We make unmanned aircraft for hospital groups and sell them through dealers, who deliver, set up and repair them.
We need a small electric multirotor aircraft with a cargo hold, to fly medical samples between hospital sites.

1. Volume: 100 aircraft a year.
2. Payload: 4 kg, including the sample box. The box is already in use: foam, 360 x 232 x 172 mm.
3. Flight: one leg of 15 km at 60 km/h, and 0.3 hours in the air fully loaded on one charge. Dealers' chargers serve 44.4 V packs.
4. Landing pad: 2 m square. Everything, including the turning rotors, stays inside it.
5. Two people lift the loaded aircraft: 22 kg at most.
6. Shipping: the aircraft packs into two cases. The body, with whatever stays attached to it, fits one that is 650 x 550 x 550 mm inside.
7. Repair: a dealer replaces a damaged rotor unit with hand tools, without opening the body or soldering. A unit that turns the wrong way for its place must not go in.
8. Turnround: hospital staff change the battery and take out the sample box without tools. The whole hold comes off for disinfection, on command, and by hand if the power is dead. It stays locked if power fails in flight.
9. Landing: fully loaded at 1 m/s straight down on hard ground, without damage.
10. Failures: with one rotor stopped, there is still enough lift to bring the loaded aircraft down level. If control is lost altogether, the rotors stop and the fall is slowed, even if the flight computer has failed.
11. It detects obstacles ahead, and sees the landing mark and measures height below. It uses the mobile network and a separate radio link, and broadcasts its identity.
12. It flies in rain. Water must not reach the samples or the electronics.

## Design

## What 4 kg and 0.3 hours ask for

The mass budget is 13 kg ready to fly without cargo. The pieces are estimated at 14.5 kg, so I size the lift for 18.5 kg loaded, or 181 N.

- **Hover:** 181 / 6 = 30 N a rotor.
- **One rotor stopped:** its opposite is throttled back too, leaving 181 / 4 = 45 N on each of four.
- **Energy:** 2,250 W x 0.3 h = 675 Wh. A 12-cell, 20 Ah pack holds 44.4 x 20 = 888 Wh.
- **Parachute opening:** estimated at 2.7 kN at most, or 2,700 / 18.5 = 146 m/s², about 15 g on everything aboard.

## Six rotors, plug-in arms, a hold that slides aft

| Choice | Option | Result at the brief's limits |
|---|---|---|
| Rotors | Four | Discs up to 980 mm fit the pad, but three remaining rotors cannot hold it level without spinning |
| | **Six, 560 mm** | 1,760 mm across, 40 mm between discs |
| | Eight, 550 mm | 1,974 mm at the same gap, turned the best way: 13 mm to spare each side, and two more arms to carry and stock |
| Arms | Folding | Even folded forward, a side arm with its propeller makes the body 640 + 212 = 852 mm long; the case has 650 |
| | **Plug-in** | Body 581 x 487 x 459 mm |
| Hold removal | Downward | The hold is 202 mm high and has 43 mm below it |
| | **Aft on rails** | About 14 mm free to the struts each side |
| Battery | Two packs | 18.5 + 4.4 = 22.9 kg: over 22 |
| | **One pack** | 18.5 kg, with 24% of the charge left after 0.3 h |

Neighbouring rotors turn opposite ways. A stopped rotor and its opposite are one of each hand, so the other four still balance in torque.

## Rotor drive

Each 22-inch propeller sits directly on an outrunner motor rated at 1.0 N m, 1.8 N m peak.

| State | Thrust | Torque, estimated |
|---|---|---|
| Loaded hover, 4,100 rpm | 30 N | 0.75 N m |
| One rotor stopped | 45 N | 0.75 x 45 / 30 = 1.13 N m |
| Top speed, 5,700 rpm | 60 N | 1.46 N m |

The second state exceeds the continuous rating, so it is for coming down, not for finishing the trip. Two 696 bearings carry each shaft. The propeller's four screws stand on an 18 mm circle for anticlockwise rotation and on a 14 mm circle for clockwise; motors and propellers are ordered so.

The controller is bonded to the pod's aluminium bottom, which is its heat sink. About 470 mm² of openings there admit cooling air and let rain out.

## An arm that only fits its own direction of rotation

The arm is a 33 x 1 mm tube. Just outside the root's flare, 60 N x 288 mm = 17.3 N m on 781 mm³ gives 22 MPa; 6061-T6 yields near 275. Static strength is ample; stiffness is the weak side, as the check says.

The arm's spigot enters a socket 38 mm across, held by two clamps between the centre plates. An M50 x 1.5 collar draws it home against an O-ring. A power and signal plug mates in the last 5.5 mm.

A cross pin lies 5 mm above the socket's axis for one direction of rotation and 10.5 mm for the other. The spigot's keyway matches only one. A wrong or rolled arm stops more than 20 mm short, before thread and plug. With the lamp colours, dealers stock four kinds of arm: white in both hands, green for the right side, red for the left. The pin does not check the colour.

## Frame and legs

Two 1.5 mm plates, 45 mm apart, sandwich the arm clamps, leg blocks and nose bracket on 34 M4 bolts. Apart from wind and the antennas, the shells carry no flight load.

The legs lean 17° outward to clear the hold. At 780 N a leg, bending and compression put about 365 MPa in the strut below its ferrule; 7075-T6 yields near 500. The nylon leg block sets the limit, so it is a cone, widest at the mouth, where the leg levers on it: about 37 mm across.

## Hold and latch

Two acetal runners slide in rails that hang on rubber mounts. Washers wider than the rails' holes keep the rails on if the rubber fails.

Heels on the runners stop the hold going forward. Two sprung 5 mm pins stop it going aft. The springs close them, so a power failure leaves the hold locked. The servo only withdraws them: before friction, at most 2 x 7.5 N x 11 mm = 0.17 N m against 1.0 N m rated. A 3 mm rod pushed through each runner releases its pin by hand.

The door opens downward to level, and a turn button holds it shut. Two more buttons hold the battery.

A 3 mm foam panel on the door's inside shuts the hinge and button cut-outs off from the hold. It is 0.8 mm larger all round than the end frame's opening, which squeezes its edges. With the door level, the panel's top is at 47.2 + 3 = 50.2 mm above the ground, and the box slides out at 51 mm. Foam at an estimated 0.035 MPa on 875 x 2.7 mm of edge presses with 83 N. Even if all of that pushed the door open, the button would take 83 x 102 / 175 = 48 N. In its arm, 48 N x 12 mm on 19 mm³ gives 30 MPa; PA12 yields near 45. Creep with the door kept shut is still to be tested.

## Seeing past the hold

Under the belly, the hold would block a downward camera. The sensor head therefore stands ahead of the nose on a truss, where the downward sensors see about 38° aft before the hold begins. Gel mounts isolate it.

## When control is lost

A separate receiver with its own cell opens the drive circuit, then fires a 4.5 m² parachute. It acts on a radio command, on loss of the flight controller's heartbeat, or on its own fall sensor. Slings round the four corner sockets take the load into the frame.

## Materials and processes at 100 a year

| Pieces | Material | Process | What it asks of the shape |
|---|---|---|---|
| Centre plates; motor plates | 7075-T6 | Laser cut | Flat |
| Clamps | 6061-T6 | Sawn, bored, slit | One block for both positions |
| Sockets, arm roots, collars, ferrules | 6061-T6 | Turned | Round, few cross holes and slots |
| Arm tubes | 6061-T6 | Sawn, drilled | Constant section |
| Struts, skids | 7075-T6 | Sawn tube | Plain ends |
| Shells | PC-ABS | Vacuum formed, routed | 3° draft or more |
| Pod covers, 600 pairs | ASA | Injection moulded | 1.6 mm walls, 1° on bosses |
| Hold | ASA sheet | Laser cut, bent hot, cemented | Rims stiffen the ends |
| Leg blocks, latch housing, tray, truss, head | PA12 | Powder printed | Free form, inserts for threads |
| Rails; runners | 6063-T6; acetal | Extruded; milled | Constant section; flat outline |
| Latch pins, crank | Stainless 303; 304 | Turned and milled; laser cut | |
| Gaskets | Closed-cell foam | Cut flat | Squeezed by a third or more |
| Door panel | Closed-cell foam | Cut flat | Larger than the opening it fills |

Motors, controllers, propellers, battery, parachute, avionics, servo and connectors are bought.

## Wiring

Hover draws 2,250 / 44.4 = 51 A, or 8.4 A an arm, through plugs rated 15 A, 30 A at peak, and a 30 A fuse each. The arms' wires run inside the tubes. The pack's auxiliary output keeps avionics and latch alive when the drives are cut.

## Assembly and service

Tray, power board and radios go on the lower plate; then sockets, clamps, leg blocks and slings; then the upper plate. The lower shell, latch, rails and legs follow, then the upper shell and parachute. Arms are built aside and plugged in. Propellers go on last. A belly hatch reaches the power board.

## Check against the brief

1. **100 a year:** processes chosen for it; not costed.
2. **4 kg and the box:** met; the end frame leaves 240 x 174 mm under the door button's boss, for 232 x 172 mm.
3. **Flight:** 0.3 h met on the energy sum with a new pack, 675 of 888 Wh; a cold or worn one, and 15 km at 60 km/h, to be tested. 44.4 V met.
4. **Pad:** 1,760 of 2,000 mm leaves 120 mm each side for landing error; landings on the mark must show that this is enough.
5. **22 kg:** 18.5 kg estimated; to be weighed. The 13 kg empty budget is likely to be missed by 1.5 kg; pieces must be lightened or the budget corrected before release.
6. **Case:** met for the body, 581 x 487 x 459 mm in 650 x 550 x 550. The second case, for arms and propellers, has yet to be laid out.
7. **Rotor unit:** met, for the arm and for its propeller. On a shared bolt circle, a loose propeller would rely on its marking; a wrong one pushes down and can tip the aircraft at take-off. With a circle for each hand, a wrong propeller's holes lie (18 - 14) / 2 = 2 mm off the motor's threads, and no screw goes in.
8. **Turnround:** met, except that dead-power release needs two 3 mm rods, pushed in 20 mm at the same time. Pushed deeper, plain rods would enter the rails and lock the hold themselves, so each aircraft must come with two rods that have a shoulder 20 mm from the tip. The buyer has yet to say whether rods count as "by hand"; if not, the pins need handles. The hold's plastics and foam must be tried with the hospitals' disinfectants.
9. **1 m/s landing:** to be tested. At the blocks' 780 N, with the skids free to slide, 228 N bends each strut about 13 mm: 4 x 228 x 0.013 / 2 = 6 J. But 1 m/s brings 18.5 x 1² / 2 = 9.3 J. Unless a calculation shows that blocks and frame absorb the rest, the legs need more spring.
10. **Failures:** lift met, 45 N of 60 N, for as long as the motors bear 1.13 N m against 1.0 rated; that time must be measured. The four rotors cannot correct heading apart from tilt, so the flight controller must let heading go. Control with one rotor stopped, and, with the flight controller dead, the rotors' stop and descent under the parachute, to be tested.
11. **Sensing and radio:** equipment fitted; to be tested.
12. **Rain:** to be tested. The pods are open at the top and rely on potting, varnish and drainage. Without a seal at the hold's door, the foam box would have to keep off what enters at the cut-outs; the door's panel covers them, squeezed by 0.8 mm at every edge.

Two further weak spots:

- **Vibration:** missed; the arms' first modes are estimated at 43 to 65 Hz, and the rotors hover at 60 to 68 Hz. Balanced propellers help; a ground vibration test must decide. Since the ranges overlap and a resonating arm can crack in flight, tube, socket and clamps must first be reworked to move the modes out of the whole range from empty hover to four rotors carrying the loaded aircraft, 60 to 84 Hz (4,100 x √(45 / 30) = 5,020 rpm), probably at a cost in weight.
- **5 V supply:** units behind the joining diodes get about 4.6 V, estimated at 4.35 V at worst. Their data sheets must allow it.

Not yet in the model that follows, and needed before release: the stiffer arms, the shouldered release rods, and lighter pieces or a corrected mass budget. Legs with more spring, and handles on the latch pins, may have to be added.

design.py (build123d, millimetres) builds the pieces and their assembly, and ends with product, the parts list, where each made piece names the folder of its shop programs. Its other words: bodies: what moves as one, the first standing still; joins: how the copies of a body hold; joints: a tree, each at 0 in the pose drawn; after: joints that move first; holds_by: the pair that keeps a setting, or hand, or load; stops: copies that meet at the end of a range; followers: pushed along until they touch; springs: their two ends; cables: drawn only; order: each copy with the way it comes from, and how far; show: about six seconds of the product at work; comes_out: pulls right out; yearly: how many are made in a year; spec: the ratings, loads, sizes and flows of such a product; aside: pushed off its place meanwhile; drives: what moves each axis; tools: tool points with their payload; balances: it walks, flies, swims or balances. Part 1 of 4:

FILE: design.py
"""Six-rotor medical delivery aircraft with a cargo hold. The nose points to -x, the left side is -y."""

import functools
import math

from build123d import *


# ---------------------------------------------------------------- sizes

# Clearance holes, pilot holes and fits
M2_HOLE, M3_HOLE, M4_HOLE, M5_HOLE = 2.4, 3.4, 4.5, 5.5
PILOT, INSERT_D = 2.3, 4  # for 2.9 tapping screws and M3 heat-set inserts
DOWEL, ARM_DOWEL, PRESS, GLUE, LEAD_IN = 3, 4, 0.02, 0.1, 0.4
SMA_D, SMA_PITCH, SMA_L, SMA_BODY = 6.35, 0.706, 6, 7  # SMA, 1/4-36 UNS

# Rotor layout: bearing of the motor, heading of its arm, angle of the blades, hand (1 anticlockwise from above)
MOTOR_CIRCLE, ARM_REACH, DIHEDRAL, REAR_HEADING = 1200, 360, 3.5, 16
ROTORS = {
    "rear right": (30, REAR_HEADING, 92, 1),
    "right": (90, 90, 25, -1),
    "front right": (150, 150, 156, 1),
    "front left": (210, 210, 77, -1),
    "left": (270, 270, 130, 1),
    "rear left": (330, -REAR_HEADING, 31, -1),
}
SIDE_ARMS, CORNER_ARMS = (1, 4), (0, 2, 3, 5)
HANDS = [row[3] for row in ROTORS.values()]

# Levels of the body
Z_BELLY, SHELL_WALL, Z_SEAM, SEAM_GAP = 260, 1.5, 331, 0.3
PLATE, PLATE_GAP, LOWER_POST, UPPER_POST = 1.5, 45, 40, 30
Z_LOWER = Z_BELLY + SHELL_WALL + LOWER_POST
Z_FLOOR = Z_LOWER + PLATE
Z_MID, Z_UPPER = Z_FLOOR + PLATE_GAP / 2, Z_FLOOR + PLATE_GAP
Z_DECK = Z_UPPER + PLATE
Z_TOP = Z_DECK + UPPER_POST + SHELL_WALL

# Skin: left half of the tub and the left wing in plan, and (level, inset) rows below (-1) and above (1) the seam
TUB = [(-191, -84), (-153, -151), (150, -151), (182, -122), (212, -60)]
TUB_ROWS = {-1: [(Z_SEAM, 0), (292, 3), (Z_BELLY, 27)], 1: [(Z_SEAM, 0), (370, 3), (Z_TOP, 24)]}
Z_WING = 291
WING = [(42, -118), (42, -153), (64, -204), (151, -229), (169, -166), (174, -118)]
WING_ROWS = {-1: [(Z_SEAM, 0), (Z_WING, 2.5)], 1: [(Z_SEAM, 0), (362, 2)]}
TUB_R, WING_R, DRAFT = 12, 6, 3
SPOUT_MOUTH, SPOUT_R = -10, 28  # the sleeves round the sockets have draft toward the seam
SPOUT_ROOT = {"short": (-48, 29), "long": (-100, 31)}  # how far in from the collar, and the radius there
VENT_XS, VENT_Z, VENT_D = (-20, -8), 277, 4
TAPE_W, TAPE_T = 10, 2  # behind the seam
HATCH_X, HATCH_OPENING, HATCH_SIZE, HATCH_T = -27, (196, 112, 8), (204, 140, 10), 1  # in the belly, over the hold
HATCH_SCREW_XS, HATCH_SCREW_Y = (-85, 0, 85), 63

# Frame: stations of the shell posts, cable ways and windows
PLATE_OUTLINE = [(-185, -82), (-150, -145), (48, -145), (48, -152), (68, -199), (146, -221), (163, -163), (167, -129), (177, -118), (206, -58)]
STATIONS = [(x, y) for x in (-86, 112) for y in (-101, 101)]
FRONT_WAY, SIDE_WAY, REAR_WAY, TRUNK_WAY = (-113, 65), (0, 79), (40, 92), (-105, 0)
WAY_D, SIDE_SLOT, TRUNK_SLOT, LINER_WALL, LINER_LIP = 24, (30, 16), (64, 12), 1, 1.5
WINDOWS = [(-48, 98, 34, 40), (75, 86, 34, 26), (136, 132, 36, 26)]  # x, y, length, width
CENTRE_WINDOW = (12, 0, 84, 56)

# Arm clamp and socket
CLAMP_T, CLAMP_W, CLAMP_X, CLAMP_BOLT_Y, CLAMP_SLIT = 8, 54, 19, 22.5, 2
CLAMP_BOLTS = [(x, y) for x in (-CLAMP_X, CLAMP_X) for y in (-CLAMP_BOLT_Y, CLAMP_BOLT_Y)]
GRIP = {"short": 70, "long": 124}  # from the collar in to midway between the two clamps
SOCKET_D, SOCKET_BORE, SOCKET_RELIEF = 38, 34, 34.6
NOSE_THREAD, NOSE_PITCH, NOSE_FROM, NOSE_TO = 50, 1.5, -7, 2
SEAL_CORD, SEAL_D, SEAL_DEEP = 1.5, 38, 1.2
KEY_AT, KEY_RISE, KEY_L = -40, {1: 5, -1: 10.5}, 40  # the cross pin that keys an arm lies above the axis, by so much for each hand of rotation
LOCATOR_FROM, LOCATOR_L, HOLDER_PIN_FROM, HOLDER_PIN_L = 17.3, 6, 10.8, 8  # radial pins: inner clamp to socket, socket to jack holder
GROMMET_T, RING_FROM, RING_TO, RING_SCREW = 6, -36, -12, 9.2
XT_SIZE, XT_DROP, XT_MATE, XT_NOSE, XT_PLUG_L, XT_JACK_L = (5.7, 15.4), 7, -60, (4, 13.6, 5.5), 14, 12  # XT30(2+2), between arm and socket
JACK_HOLDER_T, JACK_CUSHION, JACK_BRIDGE, PLUG_HOLDER_T, PLUG_HOLDER_FLAT, BUNG_AT, BUNG_T = 6, 1.5, (4, 2), 10, -2, 274, 3
JACK_HOLDER_AT = XT_MATE - XT_JACK_L
HOLDER_PIN_AT = JACK_HOLDER_AT + JACK_HOLDER_T / 2
ARM_LEADS = [(3.2, "red", 5.4, -4.5), (3.2, "black", 5.4, 4.5), (2.6, "grey", 8.6, -6.6)]  # supply pair and signal pair: diameter, colour, place in the tube

# Arm, measured along it from the middle of the collar
COLLAR_D, COLLAR_END, COLLAR_LIP = 55, 8, 44.4
SPIGOT_D, SPIGOT_END, NOTCH_W, NOTCH_DEEP, KEYWAY_TO, KEYWAY_MOUTH = 33.95, -62, 4.1, 6, KEY_AT + 1, (3, 1.5)
FLANGE_D, FLANGE_TO = 48, 5.5
FLARE_D, FLARE_FROM, FLARE_END_D, FLARE_TO, FLARE_R = 44, 13, 34.8, 72, 420
TUBE_D, TUBE_WALL, TUBE_FROM, TUBE_L = 33, 1, 20, 294
ROOT_PIN_AT, PLUG_PIN_AT = 28, 302
TUBE_PINS = [(ARM_DOWEL, ROOT_PIN_AT, (0, 1, 0)), (DOWEL, PLUG_PIN_AT, (1, 0, 0))]
TUBE_BORE, TUBE_TO = TUBE_D - 2 * TUBE_WALL, TUBE_FROM + TUBE_L
PLUG_L, PLUG_LIP, PLUG_BORE, PLUG_SLOT_END = 34, 2, 25, -15

# Pod, about the motor's axis and the middle of the motor plate
POD_R, POD_BOTTOM, POD_TOP, POD_WALL = 41, (34, -20, 37), (36.5, 25, 85), 1.6  # the rims: radius, level, radius of the arc to the seam
NECK_FROM, NECK_TO, NECK_D, NECK_END_D = -6, 26, 36, 42  # along the arm from the plug's pin
MOUNT_T, MOUNT_D, MOUNT_BAR, MOUNT_HOLE, TONGUE_W = 4, 43, 12, 16, 30
POD_SCREW_Y, POD_BOSS_D, POD_LUG_H, POD_RIB, MOULD_DRAFT = 27, 7.2, 5, 1.2, 1
CAP_D, CAP_T = 64, 1.5
CAP_SLOTS = [(-26, 0, 22, 5.5, 90), *[(x, y, 13, 6, 0) for x in (-11.5, 11.5) for y in (-22.7, 22.7)]]  # air inlets: x, y, length, width, turn
CAP_VENT, CAP_VENT_D = (21.5, 15.5), 7
LAMP_X, LENS_D, LENS_PROUD, LENS_FLANGE, LENS_FLANGE_T, LENS_BORE, LENS_DEEP = 22, 13, 9, 15, 2, 10, 4
LAMP_BOARD, LAMP_PAD_Y = (13, 26, 1), 10
ESC_SIZE, ESC_X = (34, 38, 10), -5

# Motor of the 60 mm class, 24 slots and 28 magnets
MOTOR_D, MOTOR_H, STATOR_D, STATOR_Z, STATOR_H, SLOTS, MAGNETS = 67, 30, 60, 11, 7, 24, 28
BASE_D, BASE_T, TOWER_D, TOWER_H, MOTOR_PCD = 44, 5, 19, 21, 32
SHAFT_D, BEARING_D, BEARING_W, BEARING_Z = 6, 15, 5, (2, 16)  # bearings 696-2Z
PROP_PCD, PROP_PILOT, HUB_D, HUB_H, WASHER_T = {1: 18, -1: 14}, 4, 27, 8, 2  # a bolt circle for each hand, so that a propeller fits only its own motors
# Blade: radius, leading edge, trailing edge, angle, thickness
BLADE = [(6, 9, -9, 0, 6.5), (30, 8, -9, 12, 6), (55, 11, -15, 19, 5), (85, 15, -26, 18, 4.2), (120, 16, -28, 14, 3.8),
         (170, 14, -22, 10, 3), (225, 9, -14, 7.5, 2.2), (260, 5, -9, 6.5, 1.5), (280, -1, -7, 6, 0.9)]

# Landing gear; places along a strut count from the skid's axis
TRACK, SKID_L, STRUT_X, STRUT_LEAN, LEG_D, LEG_WALL, SKID_WALL = 444, 384, 76, 17, 16, 1, 1.5
KNOB_D, KNOB_BORE_DEEP, KNOB_END, KNOB_NECK = 24, 18, 6, 20
TEE_D, TEE_L, TEE_H = 21, 32, 30
STRUT_FROM, STRUT_L = 9, 310
FERRULE_FROM, FERRULE_HEAD, FERRULE_HEAD_D, FERRULE_D, FERRULE_TO, BOSS_D, BOSS_HOLE = 255, 15, 22, 19, 335, 26, 27
BLOCK_CONE, BLOCK_FLAT_Y = (40, 26, 80), 146  # lower and upper diameter, length; its flat clears the shell
BLOCK_CAP, BLOCK_BOLT_X, BLOCK_BOLT_Y, COLUMN_D = 4, 18.5, 128, 11

# Hold
HOLD_L, HOLD_W, HOLD_H, Z_HOLD, HOLD_WALL, HOLD_BEND, HOLD_LIP = 370, 256, 202, 43, 2, 2, 32
Z_ROOF, HULL_L = Z_HOLD + HOLD_H, HOLD_L - 2 * HOLD_WALL
RIM_W, RIM_DEEP, ROOF_T, DOOR_GAP, DOOR_SILL = 6, 12, 1, 0.3, 4.5
HINGE_X, HINGE_Z, HINGE_Y, KNUCKLE_D, LUG_W, STRAP_W = 188, 42.5, 60, 8, 10, 7
STOP_Y, STOP_W, STOP_T, STOP_REACH = -30, 16, 6.5, 14
HINGE_PIN_L, HINGE_PIN_RIDGE = 24, 3.2  # grooved pin ISO 8742
BAR_T, BAR_Z, BAR_H, BAR_SCREWS = 5, 60, 12, (-70, -25, 25, 70)
DOOR_LATCH_Z, DOOR_NOTCH = 235, 13  # the door passes its button from 35 degrees before the open stop
BUTTON_D, BUTTON_REACH, BUTTON_RISE, BUTTON_H, BUTTON_PLAY, BUTTON_WASHER = 12, 22, 4.5, 8.8, 0.3, 0.8
BUTTON_ARM, BUTTON_RAMP, BUTTON_WING, BUTTON_TURN = 10, (4, 1.5), (15, 4, 8), 180
BALL_D, BALL_BORE, BALL_Z, DETENT_APEX, DETENT_FLANK = 4, 4.3, 6.4, 4.9, 30  # a sprung ball drops into a vee at shut and at open
DETENT_WIRE, DETENT_FITTED, DETENT_FREE, DETENT_COILS = 0.6, 7.5, 9.5, 6
BALL_Y = DETENT_APEX + BALL_D / 2 / math.cos(math.radians(DETENT_FLANK))
BALL_LIFT, DETENT_SPRING_Y = (BUTTON_D + BALL_D) / 2 - BALL_Y, BALL_Y + math.sqrt(DETENT_WIRE * (BALL_D - DETENT_WIRE))
DETENT_REACH, DETENT_H, DOOR_DETENT_W, SEAT_W, SEAT_SCREWS = 18, 10, 14, 18, [(-5.5, -12.5), (5.5, -12.5)]
DOOR_BOSS, DOOR_BOSS_AT = (2 * DETENT_REACH + 1, 16, 4), DOOR_LATCH_Z - Z_HOLD - 1.5  # carries the door's button; its middle above the hull's underside
PANEL_T, PANEL_SQUEEZE = 3, 0.8  # the sample case slides out 0.8 above the panel
SHOULDER_D, SHOULDER_L, SHOULDER_STUD, DOOR_INSERT_D = 5, 10, 8, 5  # shoulder screw ISO 7379, M4
CASE_SIZE, CASE_WALL, CASE_LID = (360, 232, 172), 24, 26
MAT_SIZE, MAT_POCKET, MAT_POCKET_Y = (HULL_L - 2 * RIM_DEEP - 2, CASE_SIZE[1], 4), (280, 70, 10), 52

# Rails and latch between belly and hold
RAIL_FROM, RAIL_TO, RAIL_INNER, RAIL_WEB, RAIL_OUTER, RAIL_T = -120, 160, 72, 88, 100, 2.5
Z_RAIL, RAIL_LIP, RAIL_H, RAIL_MOUTH = Z_ROOF + 1, 1.5, 10.5, (10, 4)
Z_CHANNEL = Z_RAIL + RAIL_H - RAIL_T
MOUNT_XS, MOUNT_Y, CARGO_POST, MOUNT_WINDOW = (-100, 135), 80, 40, 18
BUSH_D, BUSH_NECK, SLEEVE_D, CUSHION_T, SNUBBER = 14, 8, 6, 3.5, (12, 4.3, 1)  # the rail lies between two rubbers on a through bolt
Z_CUSHION = Z_CHANNEL - CUSHION_T
RUNNER_FROM, RUNNER_INNER, RUNNER_W, RUNNER_H, RUNNER_RAMP, RUNNER_TAPER = -178, 91, 20, 8.5, (20, 5.5), (15, 2.5)
RUNNER_REBATE, RUNNER_FOOT, FOOT_LEAD, HEEL, RELEASE_D = Z_RAIL + RAIL_LIP - Z_ROOF, RAIL_OUTER + 0.5, (19, 12, 3.5), (8, 5), 3.2
RUNNER_SCREWS, RUNNER_SCREW_Y, STRIP = (-138, -46, 46, 138), 106, (10, 3)
LATCH_X, LATCH_W, LATCH_SCREW_X, LATCH_WINDOW, LATCH_GASKET = 100, 50, 20, (36, 104, 6), (48, 118, 8)
LATCH_ROOF, LATCH_GASKET_T = (54, 122, 2.3), 6
PIN_D, PIN_HOLE, PIN_TIP, PIN_TAIL, PIN_NOTCH, SENSED_NOTCH = 5, 5.3, 97, -6, 18, 11
CRANK_R, CRANK_ANGLE, CRANK_END_D, CRANK_T, HORN_D, HORN_PCD = 11, 27, 7, 3, 14, 7.5
PIN_X, CRANK_Y = CRANK_R * math.cos(math.radians(CRANK_ANGLE)), CRANK_R * math.sin(math.radians(CRANK_ANGLE))
Z_PIN = (Z_RAIL + RAIL_LIP + Z_CHANNEL) / 2
SPRING_D, SPRING_WIRE, SPRING_FITTED, SPRING_FREE, SPRING_COILS = 4.8, 0.5, 34, 48, 22
SERVO_SIZE, SERVO_OFFSET, SERVO_HOLES, Z_SERVO, Z_SERVO_LUG = (20, 40, 36), 10, (10, 48), 258.5, 267  # standard servo
SENSOR_D, SENSOR_L, SENSOR_Y, SENSOR_GAP, SENSOR_BOSS = 4, 18, 44, 0.4, (9, 14)  # it sees steel only while its pin is home

# Battery, parachute and avionics
PACK_L, PACK_W, PACK_R, PACK_FLANGE, PACK_RISE, PACK_DOME = 180, 130, 8, (200, 152, 3), 40, 28  # 48 cells 21700, lying in five layers
TRAY_H, TRAY_GUIDE, TRAY_FLARE, GASKET_T, GASKET_W = 8, 14, (10, 3), 2, 3.5
PACK_WINDOW = (PACK_L + 4, PACK_W + 4, PACK_R + 2)
PACK_BUTTON_Y, PLUG_X, PLUG_SIZE, PLUG_NOSE, PLUG_EAR_Y = 86, -78, (14, 36), (10, 30, 12), 24
PLUG_FLOAT, PLUG_EAR_T, PLUG_SHOULDER = 0.7, 2, (4, 2.5, 4)  # its shoulder screws: diameter, length, thread's length
CHUTE_X, CHUTE_PLAN, CHUTE_H, CHUTE_FOOT, CHUTE_FLANGE, CHUTE_LID, CHUTE_EAR_Y = 143, (74, 120, 20), 156, (50, 70, 3), (4, 3), 12, 68
CORD_D, SHELL_GROMMET, CHUTE_LEAD, CLIP_XS, BRIDLE_Y = 3, (12, 8), (160, 86), (-60, 60), 116  # grommet: hole, bore
BOARD_R, BOARD_HOLE = 3, 3.2
POWER_X, POWER_BOARD, POWER_HOLES, POWER_SPACER = 12, (120, 88, 2), (111, 76), 8
ARM_PLUG_X, SIGNAL_PLUG_STEP, TERMINAL = {"front": -30, "side": 0, "rear": 40}, 15, (-41, 7)
FRONT_PLUGS = {"trunk": 24, "battery data": -19, "computer": -28}  # y of the plugs on the power board's front edge
HATCH_PLUGS = {"modem": (65, -28), "key": (65, -17), "left pin": (65, -6), "right pin": (65, 6), "servo": (65, 17), "termination": (65, 29.5),
               "motors": (56.5, -16), "auxiliary": (56.5, 20)}  # these look down, at the belly hatch
CARRIER_PLUGS = {"trunk": 23, "computer": 8, "radio": -2, "beacon": -13, "gnss": -25}
CARRIER_SIDE_PLUG = 8  # x of the plugs on its ends: motors on the left, termination unit on the right
CARRIER_X, CARRIER_BOARD, CARRIER_HOLES, DAMPER = -141, (56, 84, 1.6), (46, 74), (10, 8)
AUTOPILOT = (32, 39, 15)
COMPUTER_X, COMPUTER_SIZE, COMPUTER_SCREW = -142, (52, 84, 26), 32
MODULE_SIZE, MODULE_SCREW, BELLY_MODULE, DECK_MODULE = (40, 44, 12), 15, (161, 46), (148, 96)

# Nose: truss and sensor head
NOSE_BOLT, BRACKET_W, BRACKET_BACK, NOSE_PLUG_Z = (-178, 30), 116, -173, 312
NOSE_PLUG_THREAD, NOSE_PLUG_HOLE, NOSE_NUT, NOSE_NUT_DEEP = 12, 12.5, (15, 4), 9  # M12 x 1 round connector
BOOT_L, BOOT_DROOP = 38, 35
TRUSS_Y, TRUSS_BAR, TRUSS_FRONT, TRUSS_PAD, TRUSS_SCREW_Y, TRUSS_SCREW_Z, TRUSS_TOP = 43, 5, -198, 12, 53, (313, 341), 368
HEAD_FRONT, HEAD_L, HEAD_W, HEAD_H, HEAD_Z, HEAD_R, HEAD_WALL, HEAD_COVER = -362, 51, 110, 70, 269, 12, 2, 3
HEAD_TOP_MOUNT, HEAD_BACK_MOUNT, HEAD_MOUNT_Y, HEAD_SCREW_Y, PAD_T = 24, -7, 34, 49.5, 4
HEAD_KNOB, HEAD_KNOB_AT = (6, 11), (6, 24)
STEREO, STEREO_Z, STEREO_BASE, BARREL_D = (14, 86, 18), 16, 62, 15
RADAR, RADAR_Z, RADOME, SENSOR_SCREW_Y = (12, 62, 30), -12, (40, 24), 26
DOWN_X, DOWN_D, DOWN_H, DOWN_Y = 30, 18, 20, (12, -22)
HEAD_GLAND_Z, GLAND_HOLE, HEAD_CABLE = -23, 8, 4.5
SWITCH_SIZE, SWITCH_Z, SWITCH_BOSS, SWITCH_SCREW_Y = (7.5, 44, 40), -10, 3, 15  # the sensors' hub

# Antennas and power key
MAST_AT, MAST_D, MAST_WALL, MAST_L, FOOT_D, FOOT_TOP, FOOT_SEAT, MAST_FROM, GNSS_D, GNSS_H = -31, 10, 1, 58, 26, 383, 363, 366, 48, 13
WHIP_AT, WHIP_LEAN, WHIP_L, STUB_L, HOLDER_Z, WHIP_Z = -20, 12, 170, 40, 298, 287
BAR_ACROSS, BAR_WHIP, BAR_STUB, BAR_BOLTS, BAR_THICK = 11, -29, -66, (-42, -78), 5  # on the left wing, about its arm
KEY_XY, KEY_D, KEY_THREAD, KEY_EYE = (151, -163), 15, 8, 19
MAST_SCREW_Z, FOOT_FLAT = 375, 12
STOP_WHIP, SMA_NUT = (151, 163), (8, 2)  # the termination unit's antenna under the right wing

UP = (Align.CENTER, Align.CENTER, Align.MIN)
DOWN = (Align.CENTER, Align.CENTER, Align.MAX)
FLIP = Rot(180, 0, 0)
CUT = Mode.SUBTRACT
SLOPE = math.tan(math.radians(DIHEDRAL))


# ---------------------------------------------------------------- places


def seat(point, way=(0, 0, 1)):
    """A place at the point whose z axis points that way."""
    return Location(Plane(origin=point, z_dir=way))


def kind(k):
    return "long" if k in SIDE_ARMS else "short"


def root(k):
    """The middle of arm k's collar, x level along the arm."""
    bearing, heading = list(ROTORS.values())[k][:2]
    level = Z_MID + GRIP[kind(k)] * SLOPE
    return Rot(0, 0, bearing) * Pos(MOTOR_CIRCLE / 2, 0, level) * Rot(0, 0, heading - bearing) * Pos(-ARM_REACH, 0, 0)


def along(k):
    """The same place with z along the rising arm and x pointing down."""
    return root(k) * Rot(0, 90 - DIHEDRAL, 0)


def at_level(k, z):
    return Pos(0, 0, z - root(k).position.Z) * root(k)


def clamp(k):
    return at_level(k, Z_MID) * Pos(-GRIP[kind(k)], 0, 0)


def locator_at(length):
    """Where the inner clamp's middle lies along a socket."""
    return -(GRIP[length] + CLAMP_X) / math.cos(math.radians(DIHEDRAL))


POD_PIN_X = PLUG_PIN_AT * math.cos(math.radians(DIHEDRAL)) - ARM_REACH


def pod(k):
    return root(k) * Pos(ARM_REACH, 0, PLUG_PIN_AT * math.sin(math.radians(DIHEDRAL)))


def motor(k):
    return pod(k) * Pos(0, 0, MOUNT_T / 2)


def rotor(k):
    return Pos(motor(k).position) * Rot(0, 0, list(ROTORS.values())[k][2])


def strut(x, side):
    """On the skid's axis, z up the strut; side -1 is the left."""
    return Pos(x, side * TRACK / 2, KNOB_D / 2) * Rot(0, 0, 90 + 90 * side) * Rot(-STRUT_LEAN, 0, 0)


def strut_y(z):
    return TRACK / 2 - (z - KNOB_D / 2) * math.tan(math.radians(STRUT_LEAN))


def where(place, x=0, y=0, z=0):
    return tuple((place * Pos(x, y, z)).position)


def both(points):
    return [(x, side * y) for x, y in points for side in (-1, 1)]


def corners(length, width, x=0):
    return [(x + i * length / 2, j * width / 2) for i in (-1, 1) for j in (-1, 1)]


def circle_of(pcd, count, start=45):
    return [(pcd / 2 * math.cos(a), pcd / 2 * math.sin(a)) for a in (math.radians(start + 360 * i / count) for i in range(count))]


def grown(plan, by):
    """A rounded rectangle's length, width and radius, so much larger all round."""
    return plan[0] + 2 * by, plan[1] + 2 * by, plan[2] + by


def mirrored(points):
    return [(x, -y) for x, y in reversed(points)]


ARMS = range(len(ROTORS))
STRUTS = [(x, side) for side in (-1, 1) for x in (-STRUT_X, STRUT_X)]
FRAME_BOLTS = [where(clamp(k), x, y)[:2] for k in ARMS for x, y in CLAMP_BOLTS]
FRAME_BOLTS += [(x + i * BLOCK_BOLT_X, side * BLOCK_BOLT_Y) for x, side in STRUTS for i in (-1, 1)] + both([NOSE_BOLT])
CARGO_MOUNTS = both([(x, MOUNT_Y) for x in MOUNT_XS])
POWER_POSTS, CARRIER_POSTS = corners(*POWER_HOLES, POWER_X), corners(*CARRIER_HOLES, CARRIER_X)
CHUTE_SCREWS, HATCH_SCREWS = both([(CHUTE_X, CHUTE_EAR_Y)]), both([(x, HATCH_SCREW_Y) for x in HATCH_SCREW_XS])
COMPUTER_SCREWS, PACK_BUTTONS = both([(COMPUTER_X, COMPUTER_SCREW)]), both([(0, PACK_BUTTON_Y)])
BELLY_SCREWS, DECK_SCREWS = ([(x + i * MODULE_SCREW, side * y) for side in (-1, 1) for i in (-1, 1)] for x, y in (BELLY_MODULE, DECK_MODULE))
PLUG_SCREWS = both([(PLUG_X, PLUG_EAR_Y)])
SLINGS, BRIDLE_CLIPS = [where(clamp(k))[:2] for k in CORNER_ARMS], both([(x, BRIDLE_Y) for x in CLIP_XS])
SLING_LEVELS = [WING_ROWS[1][1][0] if x > 0 else Z_TOP for x, _ in SLINGS]
TRUSS_SCREWS = [(side * TRUSS_SCREW_Y, z) for z in TRUSS_SCREW_Z for side in (-1, 1)]
SERVO_SCREWS = [(x, y + SERVO_OFFSET) for x, y in corners(*SERVO_HOLES)]
LATCH_SCREWS = corners(2 * LATCH_SCREW_X, 2 * MOUNT_Y)
LEFT_WING = at_level(5, Z_WING)
NOSE_LEAN = TUB_ROWS[-1][1][1] / (Z_SEAM - TUB_ROWS[-1][1][0])
NOSE_PLUG = Location(Plane((TUB[0][0] + (Z_SEAM - NOSE_PLUG_Z) * NOSE_LEAN, 0, NOSE_PLUG_Z), x_dir=(0, 1, 0), z_dir=(-1, 0, -NOSE_LEAN)))
BILGE_LEAN = (TUB_ROWS[-1][2][1] - TUB_ROWS[-1][1][1]) / (TUB_ROWS[-1][1][0] - Z_BELLY)
VENT_Y = -TUB[1][1] - TUB_ROWS[-1][2][1] + (VENT_Z - Z_BELLY) * BILGE_LEAN
VENTS = [seat((x, y, VENT_Z), (0, math.copysign(1, y), -BILGE_LEAN)) for x, y in both([(x, VENT_Y) for x in VENT_XS])]
WHIP = Pos(WHIP_AT + 2, 0, WHIP_Z) * Rot(0, WHIP_LEAN, 0)  # in the holder, about a side arm's collar at floor level
BAR_WHIP_SEAT = Pos(BAR_WHIP, BAR_ACROSS, -BAR_THICK - 6) * Rot(0, 0, REAR_HEADING) * Rot(WHIP_LEAN, 0, 0)
BAR_STUB_SEAT = Pos(BAR_STUB, BAR_ACROSS, -BAR_THICK - 4)
ANTENNAS = [at_level(k, 0) * WHIP for k in SIDE_ARMS] + [LEFT_WING * BAR_WHIP_SEAT, LEFT_WING * BAR_STUB_SEAT]
NOSE_BOOT = Pos(0, 0, 14) * Rot(-BOOT_DROOP, 0, 0)
HEAD = Pos(HEAD_FRONT, 0, HEAD_Z)
HEAD_MOUNTS = [seat((HEAD_TOP_MOUNT, side * HEAD_MOUNT_Y, HEAD_H / 2)) for side in (-1, 1)]
HEAD_MOUNTS += [seat((HEAD_L + HEAD_COVER, side * HEAD_MOUNT_Y, HEAD_BACK_MOUNT), (1, 0, 0)) for side in (-1, 1)]
HEAD_SENSOR_SCREWS = [(side * y, z) for y, z in ((12, STEREO_Z), (SENSOR_SCREW_Y, RADAR_Z)) for side in (-1, 1)]
DOOR_X = HULL_L / 2 + DOOR_GAP
DOOR_BUTTON = Pos(DOOR_X + HOLD_WALL + BUTTON_PLAY - BUTTON_RISE - BUTTON_WASHER, 0, DOOR_LATCH_Z) * Rot(0, 90, 0)
BUTTONS = [Pos(x, y, Z_TOP) * Rot(0, 0, -math.copysign(90, y)) for x, y in PACK_BUTTONS] + [DOOR_BUTTON]
SEAT_SCREW_SPOTS = [where(place, x, y)[:2] for place in BUTTONS[:2] for x, y in SEAT_SCREWS]
MAST_SCREW = at_level(4, MAST_SCREW_Z) * seat((MAST_AT + FOOT_FLAT, 0, 0), (1, 0, 0))
LATCH, SENSOR = Pos(LATCH_X, 0, Z_PIN), Pos(PIN_X, SENSOR_Y, PIN_D / 2 + SENSOR_GAP)
LATCH_SIDES = [LATCH * Rot(0, 0, turn) for turn in (180, 0)]
CASE_X, Z_CASE = (CASE_SIZE[0] - HULL_L) / 2, Z_HOLD + HOLD_WALL + RIM_W
Z_POWER, Z_CARRIER = Z_LOWER - POWER_SPACER, Z_DECK + DAMPER[1]


# ---------------------------------------------------------------- shapes that several pieces use


def section(points):
    """A closed (radius, height) outline to revolve about z."""
    return Face(Wire.make_polygon([(r, 0, z) for r, z in points]))


def rod(a, b, d):
    a, b = Vector(a), Vector(b)
    return Solid.make_cylinder(d / 2, (b - a).length, Plane(a, z_dir=b - a))


def lead_in(d):
    """What the chamfer takes from the mouth of a bore that runs along -z."""
    return Pos(0, 0, -2 * LEAD_IN) * Solid.make_cone(d / 2 - LEAD_IN, d / 2 + LEAD_IN, 2 * LEAD_IN)


def inset(points, by):
    """An anticlockwise outline with every side moved inward."""
    moved = []
    for a, b, c in zip(points[-1:] + points, points, points[1:] + points[:1]):
        u, v = (Vector(b) - Vector(a)).normalized(), (Vector(c) - Vector(b)).normalized()
        mitre = Vector(-u.Y - v.Y, u.X + v.X) / (1 + u.dot(v))
        moved.append((b[0] + mitre.X * by, b[1] + mitre.Y * by))
    return moved


def faceted(plan, rows, side, wall, radius):
    """A drafted body with rounded edges on one side of the seam, reaching 10 past it; with wall, the room inside."""
    (z0, i0), (z1, i1) = rows[:2]
    line = [(-i, side * z) for z, i in [(z0 - side * 10, i0 - (i1 - i0) * 10 / abs(z1 - z0)), *rows[1:]]]
    line = inset([(-200, line[0][1]), *line, (-200, line[-1][1])], wall)[1:-1]
    rings = [[(x, y, side * h) for x, y in inset(plan, -i)] for i, h in line]
    facets = [[a[k - 1], a[k], b[k], b[k - 1]] for a, b in zip(rings, rings[1:]) for k in range(len(plan))]
    solid = Solid(Shell([Face(Wire.make_polygon(f)) for f in (rings[0], *facets, rings[-1])])).fix()
    return solid.fillet(radius - wall, [e for e in solid.edges() if abs(e.center().Z - rings[0][0][2]) > 1])


def spout(length, side, wall):
    """Half of the sleeve round an arm socket, x along the arm; the room inside runs on past the mouth to a drafted end."""
    rim = math.radians(DRAFT)

    def half_round(x, r, lean=0):
        y, z, foot = r * math.cos(rim), r * math.sin(rim), (r + 7 * math.sin(rim)) / math.cos(rim)
        a, b, c, d, e = [(x - lean * h, w, side * h) for w, h in ((foot, -7), (y, z), (0, r), (-y, z), (-foot, -7))]
        return Wire([Edge.make_line(a, b), Edge.make_three_point_arc(b, c, d), Edge.make_line(d, e), Edge.make_line(e, a)])

    x, r = SPOUT_ROOT[length]
    mouth = half_round(SPOUT_MOUTH + 4, SPOUT_R - wall, 0.07) if wall else half_round(SPOUT_MOUTH, SPOUT_R)
    return Solid.make_loft([half_round(x, r - wall), mouth], ruled=True)


@functools.cache
def skin(side, wall=0, past=0):
    """The body below (-1) or above (1) the seam, about the middle of the seam."""
    with BuildPart() as body:
        add(faceted(TUB + mirrored(TUB), TUB_ROWS[side], side, wall, TUB_R))
        for plan in (WING, mirrored(WING)):
            add(faceted(plan, WING_ROWS[side], side, wall, WING_R))
        for k in ARMS:
            add(at_level(k, Z_SEAM) * spout(kind(k), side, wall))
        split(bisect_by=Plane.XY.offset(Z_SEAM - side * past), keep=Keep.TOP if side > 0 else Keep.BOTTOM)
    return Pos(0, 0, -Z_SEAM) * body.part


def nose_wall(wall):
    """All that lies behind the nose's outer face, or behind its inner face, near the middle of the aircraft."""
    x = TUB[0][0] + wall
    outline = [(x + i, z) for z, i in TUB_ROWS[-1][:0:-1] + TUB_ROWS[1]]
    return Solid.extrude(section([*outline, (0, Z_TOP), (0, Z_BELLY)]).moved(Pos(0, -70, 0)), (0, 140, 0))


SIDE_RING_SCREWS = [(MAST_AT, side * RING_SCREW) for side in (-1, 1)]


# ---------------------------------------------------------------- body


def make_lower_shell():
    with BuildPart() as shell:
        add(skin(-1, 0, -SEAM_GAP))
        add(skin(-1, SHELL_WALL, 3), mode=CUT)
        with BuildSketch():
            for d, spots in lower_shell_holes():
                with Locations(spots):
                    Circle(d / 2)
            add(belly_windows())
        extrude(amount=Z_BELLY - Z_SEAM - 1, mode=CUT)
        with Locations([Pos(0, 0, -Z_SEAM) * strut(x, side) * Pos(0, 0, FERRULE_FROM) for x, side in STRUTS]):
            Cylinder(BOSS_HOLE / 2, FERRULE_TO - FERRULE_FROM, align=UP, mode=CUT)
        with Locations(Pos(0, 0, -Z_SEAM) * NOSE_PLUG):
            Cylinder(NOSE_PLUG_HOLE / 2, 10, mode=CUT)
        with Locations([Pos(0, 0, -Z_SEAM) * vent for vent in VENTS]):
            Cylinder(VENT_D / 2, 10, mode=CUT)
        with Locations([seat((TUB[0][0], y, z - Z_SEAM), (1, 0, 0)) for y, z in TRUSS_SCREWS[:2]]):
            Cylinder(M3_HOLE / 2, 12, mode=CUT)
    return shell.part


def belly_windows():
    """For the latch, and under the hatch for the power board and its plugs."""
    with BuildSketch() as windows:
        with Locations((LATCH_X, 0)):
            RectangleRounded(*LATCH_WINDOW)
        with Locations((HATCH_X, 0)):
            RectangleRounded(*HATCH_OPENING)
    return windows.sketch


def lower_shell_holes():
    """Upright holes: diameter and places. The belly drains through the gaps round the cargo mounts."""
    screws = STATIONS + [(HATCH_X + x, y) for x, y in HATCH_SCREWS] + [where(root(k), x, y)[:2] for k in SIDE_ARMS for x, y in SIDE_RING_SCREWS]
    screws += [where(LEFT_WING, x, BAR_ACROSS)[:2] for x in BAR_BOLTS]
    coax = [where(root(k), WHIP_AT)[:2] for k in SIDE_ARMS] + [where(LEFT_WING, x, BAR_ACROSS)[:2] for x in (BAR_WHIP, BAR_STUB)]
    return [(M3_HOLE, screws), (SMA_D + 0.15, [STOP_WHIP]), (KEY_THREAD + 0.5, [KEY_XY, *coax]), (MOUNT_WINDOW, CARGO_MOUNTS)]


def make_upper_shell():
    with BuildPart() as shell:
        add(skin(1))
        add(skin(1, SHELL_WALL, 3), mode=CUT)
        with BuildSketch():
            for d, spots in upper_shell_holes():
                with Locations(spots):
                    Circle(d / 2)
            add(top_windows())
        extrude(amount=Z_TOP - Z_SEAM + 1, mode=CUT)
        with Locations([seat((TUB[0][0], y, z - Z_SEAM), (1, 0, 0)) for y, z in TRUSS_SCREWS[2:]]):
            Cylinder(M3_HOLE / 2, 12, mode=CUT)
    return shell.part


def top_windows():
    """For battery and parachute."""
    with BuildSketch() as windows:
        RectangleRounded(*PACK_WINDOW)
        with Locations((CHUTE_X, 0)):
            RectangleRounded(*grown(CHUTE_PLAN, 0.5))
    return windows.sketch


def upper_shell_holes():
    screws = STATIONS + SEAT_SCREW_SPOTS + [where(root(4), x, y)[:2] for x, y in SIDE_RING_SCREWS]
    return [(M3_HOLE, screws), (M4_HOLE, PACK_BUTTONS + CHUTE_SCREWS), (KEY_THREAD + 0.5, [where(root(4), MAST_AT)[:2]]), (SHELL_GROMMET[0], [*SLINGS, CHUTE_LEAD])]


def make_belly_hatch():
    with BuildPart() as hatch:
        with BuildSketch():
            RectangleRounded(*HATCH_SIZE)
            with Locations(HATCH_SCREWS):
                Circle(M3_HOLE / 2, mode=CUT)
        extrude(amount=HATCH_T)
    return hatch.part


def tapped_strip(screws):
    with BuildPart() as strip:
        with BuildSketch():
            with Locations(((screws[0] + screws[-1]) / 2, 0)):
                RectangleRounded(screws[-1] - screws[0] + 20, STRIP[0], 2)
            with Locations([(x, 0) for x in screws]):
                Circle(1.5, mode=CUT)
        extrude(amount=STRIP[1])
    return strip.part


def make_hatch_strip():
    return tapped_strip(HATCH_SCREW_XS)


@functools.cache
def seam_tapes():
    """The lengths of tape behind the seam: nose, front side, rear side and tail, the first three on the left."""
    with BuildPart() as tape:
        for wall, mode in ((SHELL_WALL, Mode.ADD), (SHELL_WALL + TAPE_T, CUT)):
            extrude(skin(-1, wall).faces().sort_by(Axis.Z)[-1], amount=TAPE_W / 2, both=True, mode=mode)
        for k in ARMS:
            with Locations(at_level(k, 0) * Pos(RING_FROM if k in SIDE_ARMS else GROMMET_AT, 0, 0)):
                Box(60, 2 * SPOUT_R + 4, 2 * TAPE_W, align=(Align.MIN, Align.CENTER, Align.CENTER), mode=CUT)
        with Locations((BRACKET_BACK, 0, 0)):
            Box(60, BRACKET_W + 1, 2 * TAPE_W, mode=CUT)
    return sorted((length for length in tape.solids() if length.center().Y < 1), key=lambda length: length.center().X)


def centre_plate():
    with BuildSketch() as plate:
        Polygon(*PLATE_OUTLINE, *mirrored(PLATE_OUTLINE), align=None)
        fillet(plate.vertices(), 3)
        with Locations(FRAME_BOLTS):
            Circle(M4_HOLE / 2, mode=CUT)
        with Locations(STATIONS):
            Circle(M3_HOLE / 2, mode=CUT)
        for x, y, length, width in WINDOWS:
            with Locations(both([(x, y)])):
                RectangleRounded(length, width, 5, mode=CUT)
        with Locations(both([FRONT_WAY, REAR_WAY])):
            Circle(WAY_D / 2, mode=CUT)
        with Locations(TRUNK_WAY):
            SlotOverall(*TRUNK_SLOT, rotation=90, mode=CUT)
    return plate.sketch


def make_lower_plate():
    with BuildPart() as plate:
        with BuildSketch():
            add(centre_plate())
            with Locations(POWER_POSTS + COMPUTER_SCREWS + BELLY_SCREWS):
                Circle(M3_HOLE / 2, mode=CUT)
            with Locations(CARGO_MOUNTS):
                Circle(M4_HOLE / 2, mode=CUT)
            with Locations(both([SIDE_WAY])):
                SlotOverall(*SIDE_SLOT, mode=CUT)
            with Locations(CENTRE_WINDOW[:2]):
                RectangleRounded(*CENTRE_WINDOW[2:], 8, mode=CUT)
            with Locations((PLUG_X, 0)):
                RectangleRounded(PLUG_SIZE[0] + 3, PLUG_SIZE[1] + 3, 2, mode=CUT)
            with Locations([(x, side * (strut_y(Z_LOWER) + 10)) for x, side in STRUTS]):
                SlotOverall(FERRULE_D + 22, FERRULE_D + 2, rotation=90, mode=CUT)
        extrude(amount=PLATE)
    return plate.part


def make_upper_plate():
    with BuildPart() as plate:
        with BuildSketch():
            add(centre_plate())
            RectangleRounded(*PACK_WINDOW, mode=CUT)
            with Locations((CHUTE_X, 0)):
                RectangleRounded(*grown(CHUTE_PLAN, 1), mode=CUT)
            with Locations(CARRIER_POSTS + DECK_SCREWS):
                Circle(M3_HOLE / 2, mode=CUT)
            with Locations(PACK_BUTTONS + CHUTE_SCREWS):
                Circle(M4_HOLE / 2, mode=CUT)
            with Locations(SLINGS):
                Circle(WAY_D / 2, mode=CUT)
            with Locations([(x, side * strut_y(Z_DECK)) for x, side in STRUTS]):  # for the leg screws
                Circle(6, mode=CUT)
            with Locations((CARRIER_X, 0)):
                RectangleRounded(34, 2 * COMPUTER_SCREW + 10, 8, mode=CUT)
        extrude(amount=PLATE)
    return plate.part


def way_liner(length, width):
    """Rubber edging where cables or slings pass a plate."""
    with BuildPart() as liner:
        for z, height, more, mode in ((0, PLATE, 0, Mode.ADD), (-1, 1, LINER_LIP, Mode.ADD), (PLATE, 1, LINER_LIP, Mode.ADD), (-1, PLATE + 2, -LINER_WALL, CUT)):
            with BuildSketch(Plane.XY.offset(z)) as layer:
                if length == width:
                    Circle(width / 2 + more)
                else:
                    SlotOverall(length + 2 * more, width + 2 * more)
            extrude(layer.sketch, amount=height, mode=mode)
    return liner.part


def make_arm_clamp():  # the outer one of a pair; turned end over end it is the inner one
    with BuildPart() as block:
        Box(CLAMP_T, CLAMP_W, PLATE_GAP)
        with Locations(Pos(0, 0, CLAMP_X * SLOPE) * Rot(0, 90 - DIHEDRAL, 0)):
            Cylinder(SOCKET_D / 2, 2 * CLAMP_T, mode=CUT)
            Box(CLAMP_SLIT, CLAMP_W, 2 * CLAMP_T, align=(Align.CENTER, Align.MIN, Align.CENTER), mode=CUT)
            with Locations(Rot(0, 90, 0)):  # for the pin that sets the socket's roll and depth
                Cylinder((DOWEL - PRESS) / 2, PLATE_GAP, align=UP, mode=CUT)
        with Locations(both([(0, CLAMP_BOLT_Y)])):
            Cylinder(M4_HOLE / 2, PLATE_GAP, mode=CUT)
    return block.part


def radial(at, r=0):
    """A place in a socket whose z axis points up, square to the arm."""
    return Pos(-r, 0, at) * Rot(0, -90, 0)


def socket_end(length):
    return -GRIP[length] - CLAMP_X - CLAMP_T / 2 - 2


def make_socket(length):  # inside the shell
    end, r, nose = socket_end(length), SOCKET_D / 2, NOSE_THREAD / 2
    with BuildPart() as socket:
        revolve(section([(0, end), (r - 0.5, end), (r, end + 0.5), (r, NOSE_FROM), (nose - 1, NOSE_FROM), (nose, NOSE_FROM + 1),
                         (nose, NOSE_TO - 1), (nose - 1, NOSE_TO), (0, NOSE_TO)]), Axis.Z)
        bore, seal = SOCKET_BORE / 2, NOSE_TO - SEAL_DEEP
        revolve(section([(0, end), (SOCKET_RELIEF / 2, end), (SOCKET_RELIEF / 2, SPIGOT_END - 4), (bore, SPIGOT_END - 3), (bore, seal - 0.3),
                         (bore + 0.3, seal), (SEAL_D / 2, seal), (SEAL_D / 2, NOSE_TO), (0, NOSE_TO)]), Axis.Z, mode=CUT)
        with Locations([(-rise, 0, KEY_AT) for rise in KEY_RISE.values()]):  # the key pin goes into the hole of the station's hand
            Cylinder((ARM_DOWEL - PRESS) / 2, NOSE_THREAD, rotation=(90, 0, 0), mode=CUT)
        for d, at in ((DOWEL + GLUE, locator_at(length)), (DOWEL - PRESS, HOLDER_PIN_AT)):
            with Locations(radial(at)):
                Cylinder(d / 2, SOCKET_D, align=UP, mode=CUT)
    return socket.part


def make_short_socket():
    return make_socket("short")


def make_long_socket():
    return make_socket("long")


GROMMET_AT, GROMMET_D, GROMMET_BORE = SPOUT_MOUTH - 1 - GROMMET_T, 2 * (SPOUT_R - SHELL_WALL) + 2.4, SOCKET_D - 2.8
GROMMET_DROP = Z_SEAM - root(0).position.Z - (GROMMET_AT + GROMMET_T / 2) * SLOPE


def make_grommet():  # seals a short socket in its spout; drawn as cut, and squeezed by a quarter of its width
    with BuildPart() as ring:
        with BuildSketch():
            Circle(GROMMET_D / 2)
            with Locations((GROMMET_DROP, 0)):
                Circle(GROMMET_BORE / 2, mode=CUT)
        extrude(amount=GROMMET_T)
    return ring.part


def make_spout_ring():  # carries the end of a long spout, and takes the screws of mast and antenna
    x, r = SPOUT_ROOT["long"]
    radius = [SPOUT_R - SHELL_WALL + (r - SPOUT_R) * (at - SPOUT_MOUTH - 4) / (x - SPOUT_MOUTH - 4) - 0.15 for at in (RING_FROM, RING_TO)]
    with BuildPart() as ring:
        with Locations(Pos(RING_FROM, 0, 0) * Rot(0, 90, 0)):
            Cone(*radius, RING_TO - RING_FROM, align=UP)
        with Locations(Pos(0, 0, root(1).position.Z - Z_SEAM) * Rot(0, 90 - DIHEDRAL, 0)):
            Cylinder(SOCKET_D / 2 + GLUE, 120, mode=CUT)
        with Locations([(RING_FROM, 0, side * (SPOUT_R - 2.8)) for side in (-1, 1)]):  # cable grooves
            Box(2 * (WHIP_AT + 4 - RING_FROM), 7, 7, mode=CUT)
        with Locations(SIDE_RING_SCREWS):
            Cylinder(PILOT / 2, 2 * SPOUT_R, mode=CUT)
    return ring.part

def make_nose_bracket():  # between the plates, behind the truss
    with BuildPart() as bracket:
        with Locations((BRACKET_BACK, 0, 0)):
            Box(20, BRACKET_W, PLATE_GAP, align=(Align.MAX, Align.CENTER, Align.CENTER))
        add(Pos(0, 0, -Z_MID) * nose_wall(SHELL_WALL + 0.05), mode=Mode.INTERSECT)
        with BuildSketch(Plane.YZ.offset(BRACKET_BACK)):
            with Locations((0, 8)):
                RectangleRounded(46, 20, 4)
            with Locations((-42, 0), (42, 0)):
                RectangleRounded(11, 36, 4)
        extrude(amount=-20, mode=CUT)
        with Locations(both([NOSE_BOLT])):
            Cylinder(M4_HOLE / 2, PLATE_GAP, mode=CUT)
        with Locations([seat((BRACKET_BACK, y, z - Z_MID), (1, 0, 0)) for y, z in TRUSS_SCREWS]):
            Cylinder(PILOT / 2, 40, mode=CUT)
        with Locations(Pos(0, 0, -Z_MID) * NOSE_PLUG):
            Cylinder(NOSE_PLUG_HOLE / 2, 50, mode=CUT)
        with BuildSketch(Pos(0, 0, -Z_MID) * NOSE_PLUG * Pos(0, 0, -NOSE_NUT_DEEP)):  # holds the connector's nut
            RegularPolygon(NOSE_NUT[0] / 2 + GLUE, 6, major_radius=False)
        extrude(amount=-20, mode=CUT)
    return bracket.part


# ---------------------------------------------------------------- arm


def make_collar():
    r, bore = COLLAR_D / 2, NOSE_THREAD / 2
    with BuildPart() as collar:  # M50 x 1.5 inside
        revolve(section([(bore + 0.5, NOSE_FROM), (r - 0.8, NOSE_FROM), (r, NOSE_FROM + 0.8), (r, COLLAR_END - 1.5), (r - 1.5, COLLAR_END),
                         (COLLAR_LIP / 2, COLLAR_END), (COLLAR_LIP / 2, FLANGE_TO), (bore + 0.2, FLANGE_TO), (bore + 0.2, NOSE_TO + 0.5),
                         (bore, NOSE_TO + 0.5), (bore, NOSE_FROM + 0.5)]), Axis.Z)
    return collar.part


def make_arm_root(hand):
    spigot, seat_r, bore = SPIGOT_D / 2, (TUBE_D + GLUE) / 2, TUBE_BORE / 2
    with BuildPart() as arm_root:
        with BuildSketch(Plane.XZ):
            with BuildLine():
                Polyline((FLARE_END_D / 2, FLARE_TO), (seat_r + 0.3, FLARE_TO), (seat_r, FLARE_TO - 0.3), (seat_r, TUBE_FROM), (bore, TUBE_FROM),
                         (bore, SPIGOT_END), (spigot - 0.5, SPIGOT_END), (spigot, SPIGOT_END + 1.5), (spigot, NOSE_TO), (FLANGE_D / 2, NOSE_TO),
                         (FLANGE_D / 2, FLANGE_TO), (FLARE_D / 2, FLANGE_TO), (FLARE_D / 2, FLARE_FROM))
                RadiusArc((FLARE_D / 2, FLARE_FROM), (FLARE_END_D / 2, FLARE_TO), FLARE_R)
            make_face()
        revolve(axis=Axis.Z)
        with BuildSketch(Plane.XZ):  # the keyway meets the socket's pin 22 from home, long before thread (9) and plug (5.5)
            with Locations((-KEY_RISE[hand], SPIGOT_END)):
                SlotCenterPoint((0, 0), (0, KEYWAY_TO - SPIGOT_END), NOTCH_W)
                mouth = NOTCH_W / 2 + KEYWAY_MOUTH[1]
                Polygon((-mouth, 0), (mouth, 0), (NOTCH_W / 2, KEYWAY_MOUTH[0]), (-NOTCH_W / 2, KEYWAY_MOUTH[0]), align=None)
        extrude(amount=FLANGE_D / 2, both=True, mode=CUT)
        with Locations((spigot, 0, SPIGOT_END)):  # the notch for the plug holder's lug
            Box(NOTCH_W + 2, NOTCH_W, NOTCH_DEEP, align=UP, mode=CUT)
        with Locations((0, 0, ROOT_PIN_AT)):
            Cylinder((ARM_DOWEL - PRESS) / 2, FLANGE_D, rotation=(90, 0, 0), mode=CUT)
    return arm_root.part


def make_arm_root_ccw():
    return make_arm_root(1)


def make_arm_root_cw():
    return make_arm_root(-1)


def make_plug_holder():  # about the mating face; its lug bottoms in the spigot's notch, and the key pin passes over its flat
    with BuildPart() as holder:
        Cylinder(TUBE_BORE / 2 - GLUE, PLUG_HOLDER_T, align=UP)
        chamfer(holder.edges().filter_by(GeomType.CIRCLE), LEAD_IN)
        split(bisect_by=Plane.YZ.offset(PLUG_HOLDER_FLAT), keep=Keep.TOP)
        Box(SPIGOT_D / 2 - 0.4, NOTCH_W - GLUE, SPIGOT_END + NOTCH_DEEP - XT_MATE, align=(Align.MIN, Align.CENTER, Align.MIN))
        with Locations((XT_DROP, 0)):
            Box(XT_SIZE[0] + 2 * GLUE, XT_SIZE[1] + 2 * GLUE, PLUG_HOLDER_T, align=UP, mode=CUT)
    return holder.part


def make_jack_holder():  # shuts the socket and is pinned to it; the jack floats in foam, and bears on the bridge when it is mated
    pocket = [size + 2 * JACK_CUSHION for size in XT_SIZE]
    with BuildPart() as holder:
        Cylinder(SOCKET_RELIEF / 2 - GLUE, JACK_HOLDER_T, align=UP)
        chamfer(holder.edges().filter_by(GeomType.CIRCLE), LEAD_IN)
        with Locations((XT_DROP, 0)):
            Box(*pocket, JACK_HOLDER_T, align=UP, mode=CUT)
            Box(pocket[0] + 6, *JACK_BRIDGE, align=DOWN)
        with Locations(radial(JACK_HOLDER_T / 2, HOLDER_PIN_FROM - 1)):
            Cylinder(M3_HOLE / 2, SOCKET_D, align=UP, mode=CUT)
    return holder.part


def make_jack_cushion():
    with BuildPart() as cushion:
        Box(*[size + 2 * JACK_CUSHION for size in XT_SIZE], JACK_HOLDER_T, align=UP)
        Box(*XT_SIZE, JACK_HOLDER_T, align=UP, mode=CUT)
    return cushion.part


def make_arm_plug():  # about the mating face
    with BuildPart() as plug:
        Box(*XT_SIZE, XT_PLUG_L, align=UP)
        Box(XT_NOSE[0] + 0.1, XT_NOSE[1] + 0.1, XT_NOSE[2] + 0.5, align=UP, mode=CUT)
    return plug.part


def make_arm_jack():
    with BuildPart() as jack:
        Box(*XT_NOSE, align=UP)
        chamfer(jack.edges().group_by(Axis.Z)[-1], 0.8)
        Box(*XT_SIZE, XT_JACK_L, align=DOWN)
    return jack.part


def make_tube_bung():  # bedded in sealant, it keeps the pod's rain out of the tube
    with BuildPart() as bung:
        with BuildSketch():
            Circle(TUBE_BORE / 2 + 0.4)
            for d, _, drop, lane in ARM_LEADS:
                with Locations((drop, lane)):
                    Circle(d / 2, mode=CUT)
        extrude(amount=BUNG_T)
    return bung.part


def tube(d, wall, length):
    with BuildPart() as piece:
        with BuildSketch():
            Circle(d / 2)
            Circle(d / 2 - wall, mode=CUT)
        extrude(amount=length)
    return piece.part


def make_arm_tube():
    with BuildPart() as arm:
        add(tube(TUBE_D, TUBE_WALL, TUBE_L))
        for pin, at, direction in TUBE_PINS:
            with Locations(seat((0, 0, at - TUBE_FROM), direction)):
                Cylinder((pin + GLUE) / 2, 2 * TUBE_D, mode=CUT)
    return arm.part


PLUG_FACE = TUBE_TO + PLUG_LIP - PLUG_PIN_AT


def make_tube_plug():  # about its pin; the slot takes the motor plate level
    r, shoulder = (TUBE_BORE - GLUE) / 2, PLUG_FACE - PLUG_LIP
    with BuildPart() as plug:
        revolve(section([(PLUG_BORE / 2, shoulder - PLUG_L), (r - 0.5, shoulder - PLUG_L), (r, shoulder - PLUG_L + 1.5), (r, shoulder),
                         (TUBE_D / 2, shoulder), (TUBE_D / 2, PLUG_FACE), (PLUG_BORE / 2, PLUG_FACE)]), Axis.Z)
        with Locations(Rot(0, DIHEDRAL, 0) * Pos(0, 0, PLUG_SLOT_END)):
            Box(MOUNT_T + GLUE, 2 * TUBE_D, PLUG_L, align=UP, mode=CUT)
            Cylinder((MOUNT_T + GLUE) / 2, 2 * TUBE_D, rotation=(90, 0, 0), mode=CUT)
        Cylinder((DOWEL - PRESS) / 2, TUBE_D, rotation=(0, 90, 0), mode=CUT)
    return plug.part


def make_motor_plate():  # four M4 on a 32 mm circle for the motor
    with BuildPart() as plate:
        with BuildSketch():
            Circle(MOUNT_D / 2)
            SlotCenterToCenter(2 * POD_SCREW_Y, MOUNT_BAR, rotation=90)
            Rectangle(-POD_PIN_X - PLUG_SLOT_END, TONGUE_W, align=(Align.MAX, Align.CENTER))
            fillet([v for v in vertices() if 1 < abs(v.Y) < POD_SCREW_Y - 1], 2)
            Circle(MOUNT_HOLE / 2, mode=CUT)
            with Locations(circle_of(MOTOR_PCD, 4)):
                Circle(M4_HOLE / 2, mode=CUT)
            with Locations((POD_PIN_X, 0), *both([(0, POD_SCREW_Y)])):
                Circle(M3_HOLE / 2, mode=CUT)
            with Locations((POD_PIN_X / 2 - 3, 0)):
                SlotOverall(24, 10, mode=CUT)
        extrude(amount=MOUNT_T)
    return plate.part


def pod_form(side, wall=0):
    """The barrel and the neck that blends it into the arm, below (-1) or above (1) the seam; with wall, the room inside."""
    r, z, arc = POD_TOP if side > 0 else POD_BOTTOM
    r -= wall * math.hypot(1, 1.7 * (POD_R - r) / z)
    with BuildPart() as form:
        with BuildSketch(Plane.XZ):
            with BuildLine():
                RadiusArc((POD_R - wall, 0), (r, z), -side * (arc - wall))
                Polyline((r, z), (0, z), (0, 0), (POD_R - wall, 0))
            make_face()
        revolve(axis=Axis.Z)
        with Locations(Pos(POD_PIN_X, 0, 0) * Rot(0, 90 - DIHEDRAL, 0) * Rot(0, 0, 90 * side + 90) * Pos(0, 0, NECK_FROM - 2)):
            Cone(NECK_D / 2 - wall, NECK_END_D / 2 - wall, NECK_TO - NECK_FROM + 2, align=UP)
            if wall:
                Cylinder(TUBE_D / 2 + 0.15, NECK_TO, align=UP)
        split(bisect_by=Plane.XY, keep=Keep.TOP if side > 0 else Keep.BOTTOM)
        split(bisect_by=Plane((POD_PIN_X + NECK_FROM, 0, 0), z_dir=(1, 0, -side * 0.03)), keep=Keep.TOP)
    return form.part


def pod_half(side):
    """The wall, with a rib from each screw's boss to it."""
    rim = (POD_TOP if side > 0 else POD_BOTTOM)[1]
    edge, root_half = side * MOUNT_T / 2, POD_RIB / 2 + (abs(rim) - MOUNT_T / 2) * math.tan(math.radians(0.6))
    with BuildPart() as ribs:
        with BuildSketch(Plane.XZ):
            Polygon(*[(-POD_RIB / 2, edge), (POD_RIB / 2, edge), (root_half, rim), (-root_half, rim)][::side], align=None)
        extrude(amount=POD_R, both=True)
        Box(POD_R, 2 * POD_SCREW_Y, 4 * POD_R, mode=CUT)
        add(pod_form(side), mode=Mode.INTERSECT)
    with BuildPart() as half:
        add(pod_form(side))
        add(pod_form(side, POD_WALL), mode=CUT)
        add(ribs.part)
    return half.part


def bell_room():
    """What the pod's top leaves free above its lugs."""
    lugs = MOUNT_T / 2 + POD_LUG_H
    return Pos(0, 0, lugs) * Solid.make_cone(MOTOR_D / 2 + 0.7, POD_TOP[0] - POD_WALL - 0.2, POD_TOP[1] - lugs)


def pod_bosses(side, height):
    with BuildPart() as bosses:
        with BuildSketch(Plane.XY.offset(side * MOUNT_T / 2)):
            with Locations(both([(0, POD_SCREW_Y)])):
                Circle(POD_BOSS_D / 2)
        extrude(amount=side * height, taper=-MOULD_DRAFT)
    return bosses.part


def make_pod_top():
    with BuildPart() as top:
        add(pod_half(1))
        add(bell_room(), mode=CUT)
        add(pod_bosses(1, POD_LUG_H))  # on the motor plate
        with Locations(both([(0, POD_SCREW_Y)])):
            Cylinder(INSERT_D / 2, POD_TOP[1], align=UP, mode=CUT)
    return top.part


Z_CAP = POD_BOTTOM[1] + CAP_T
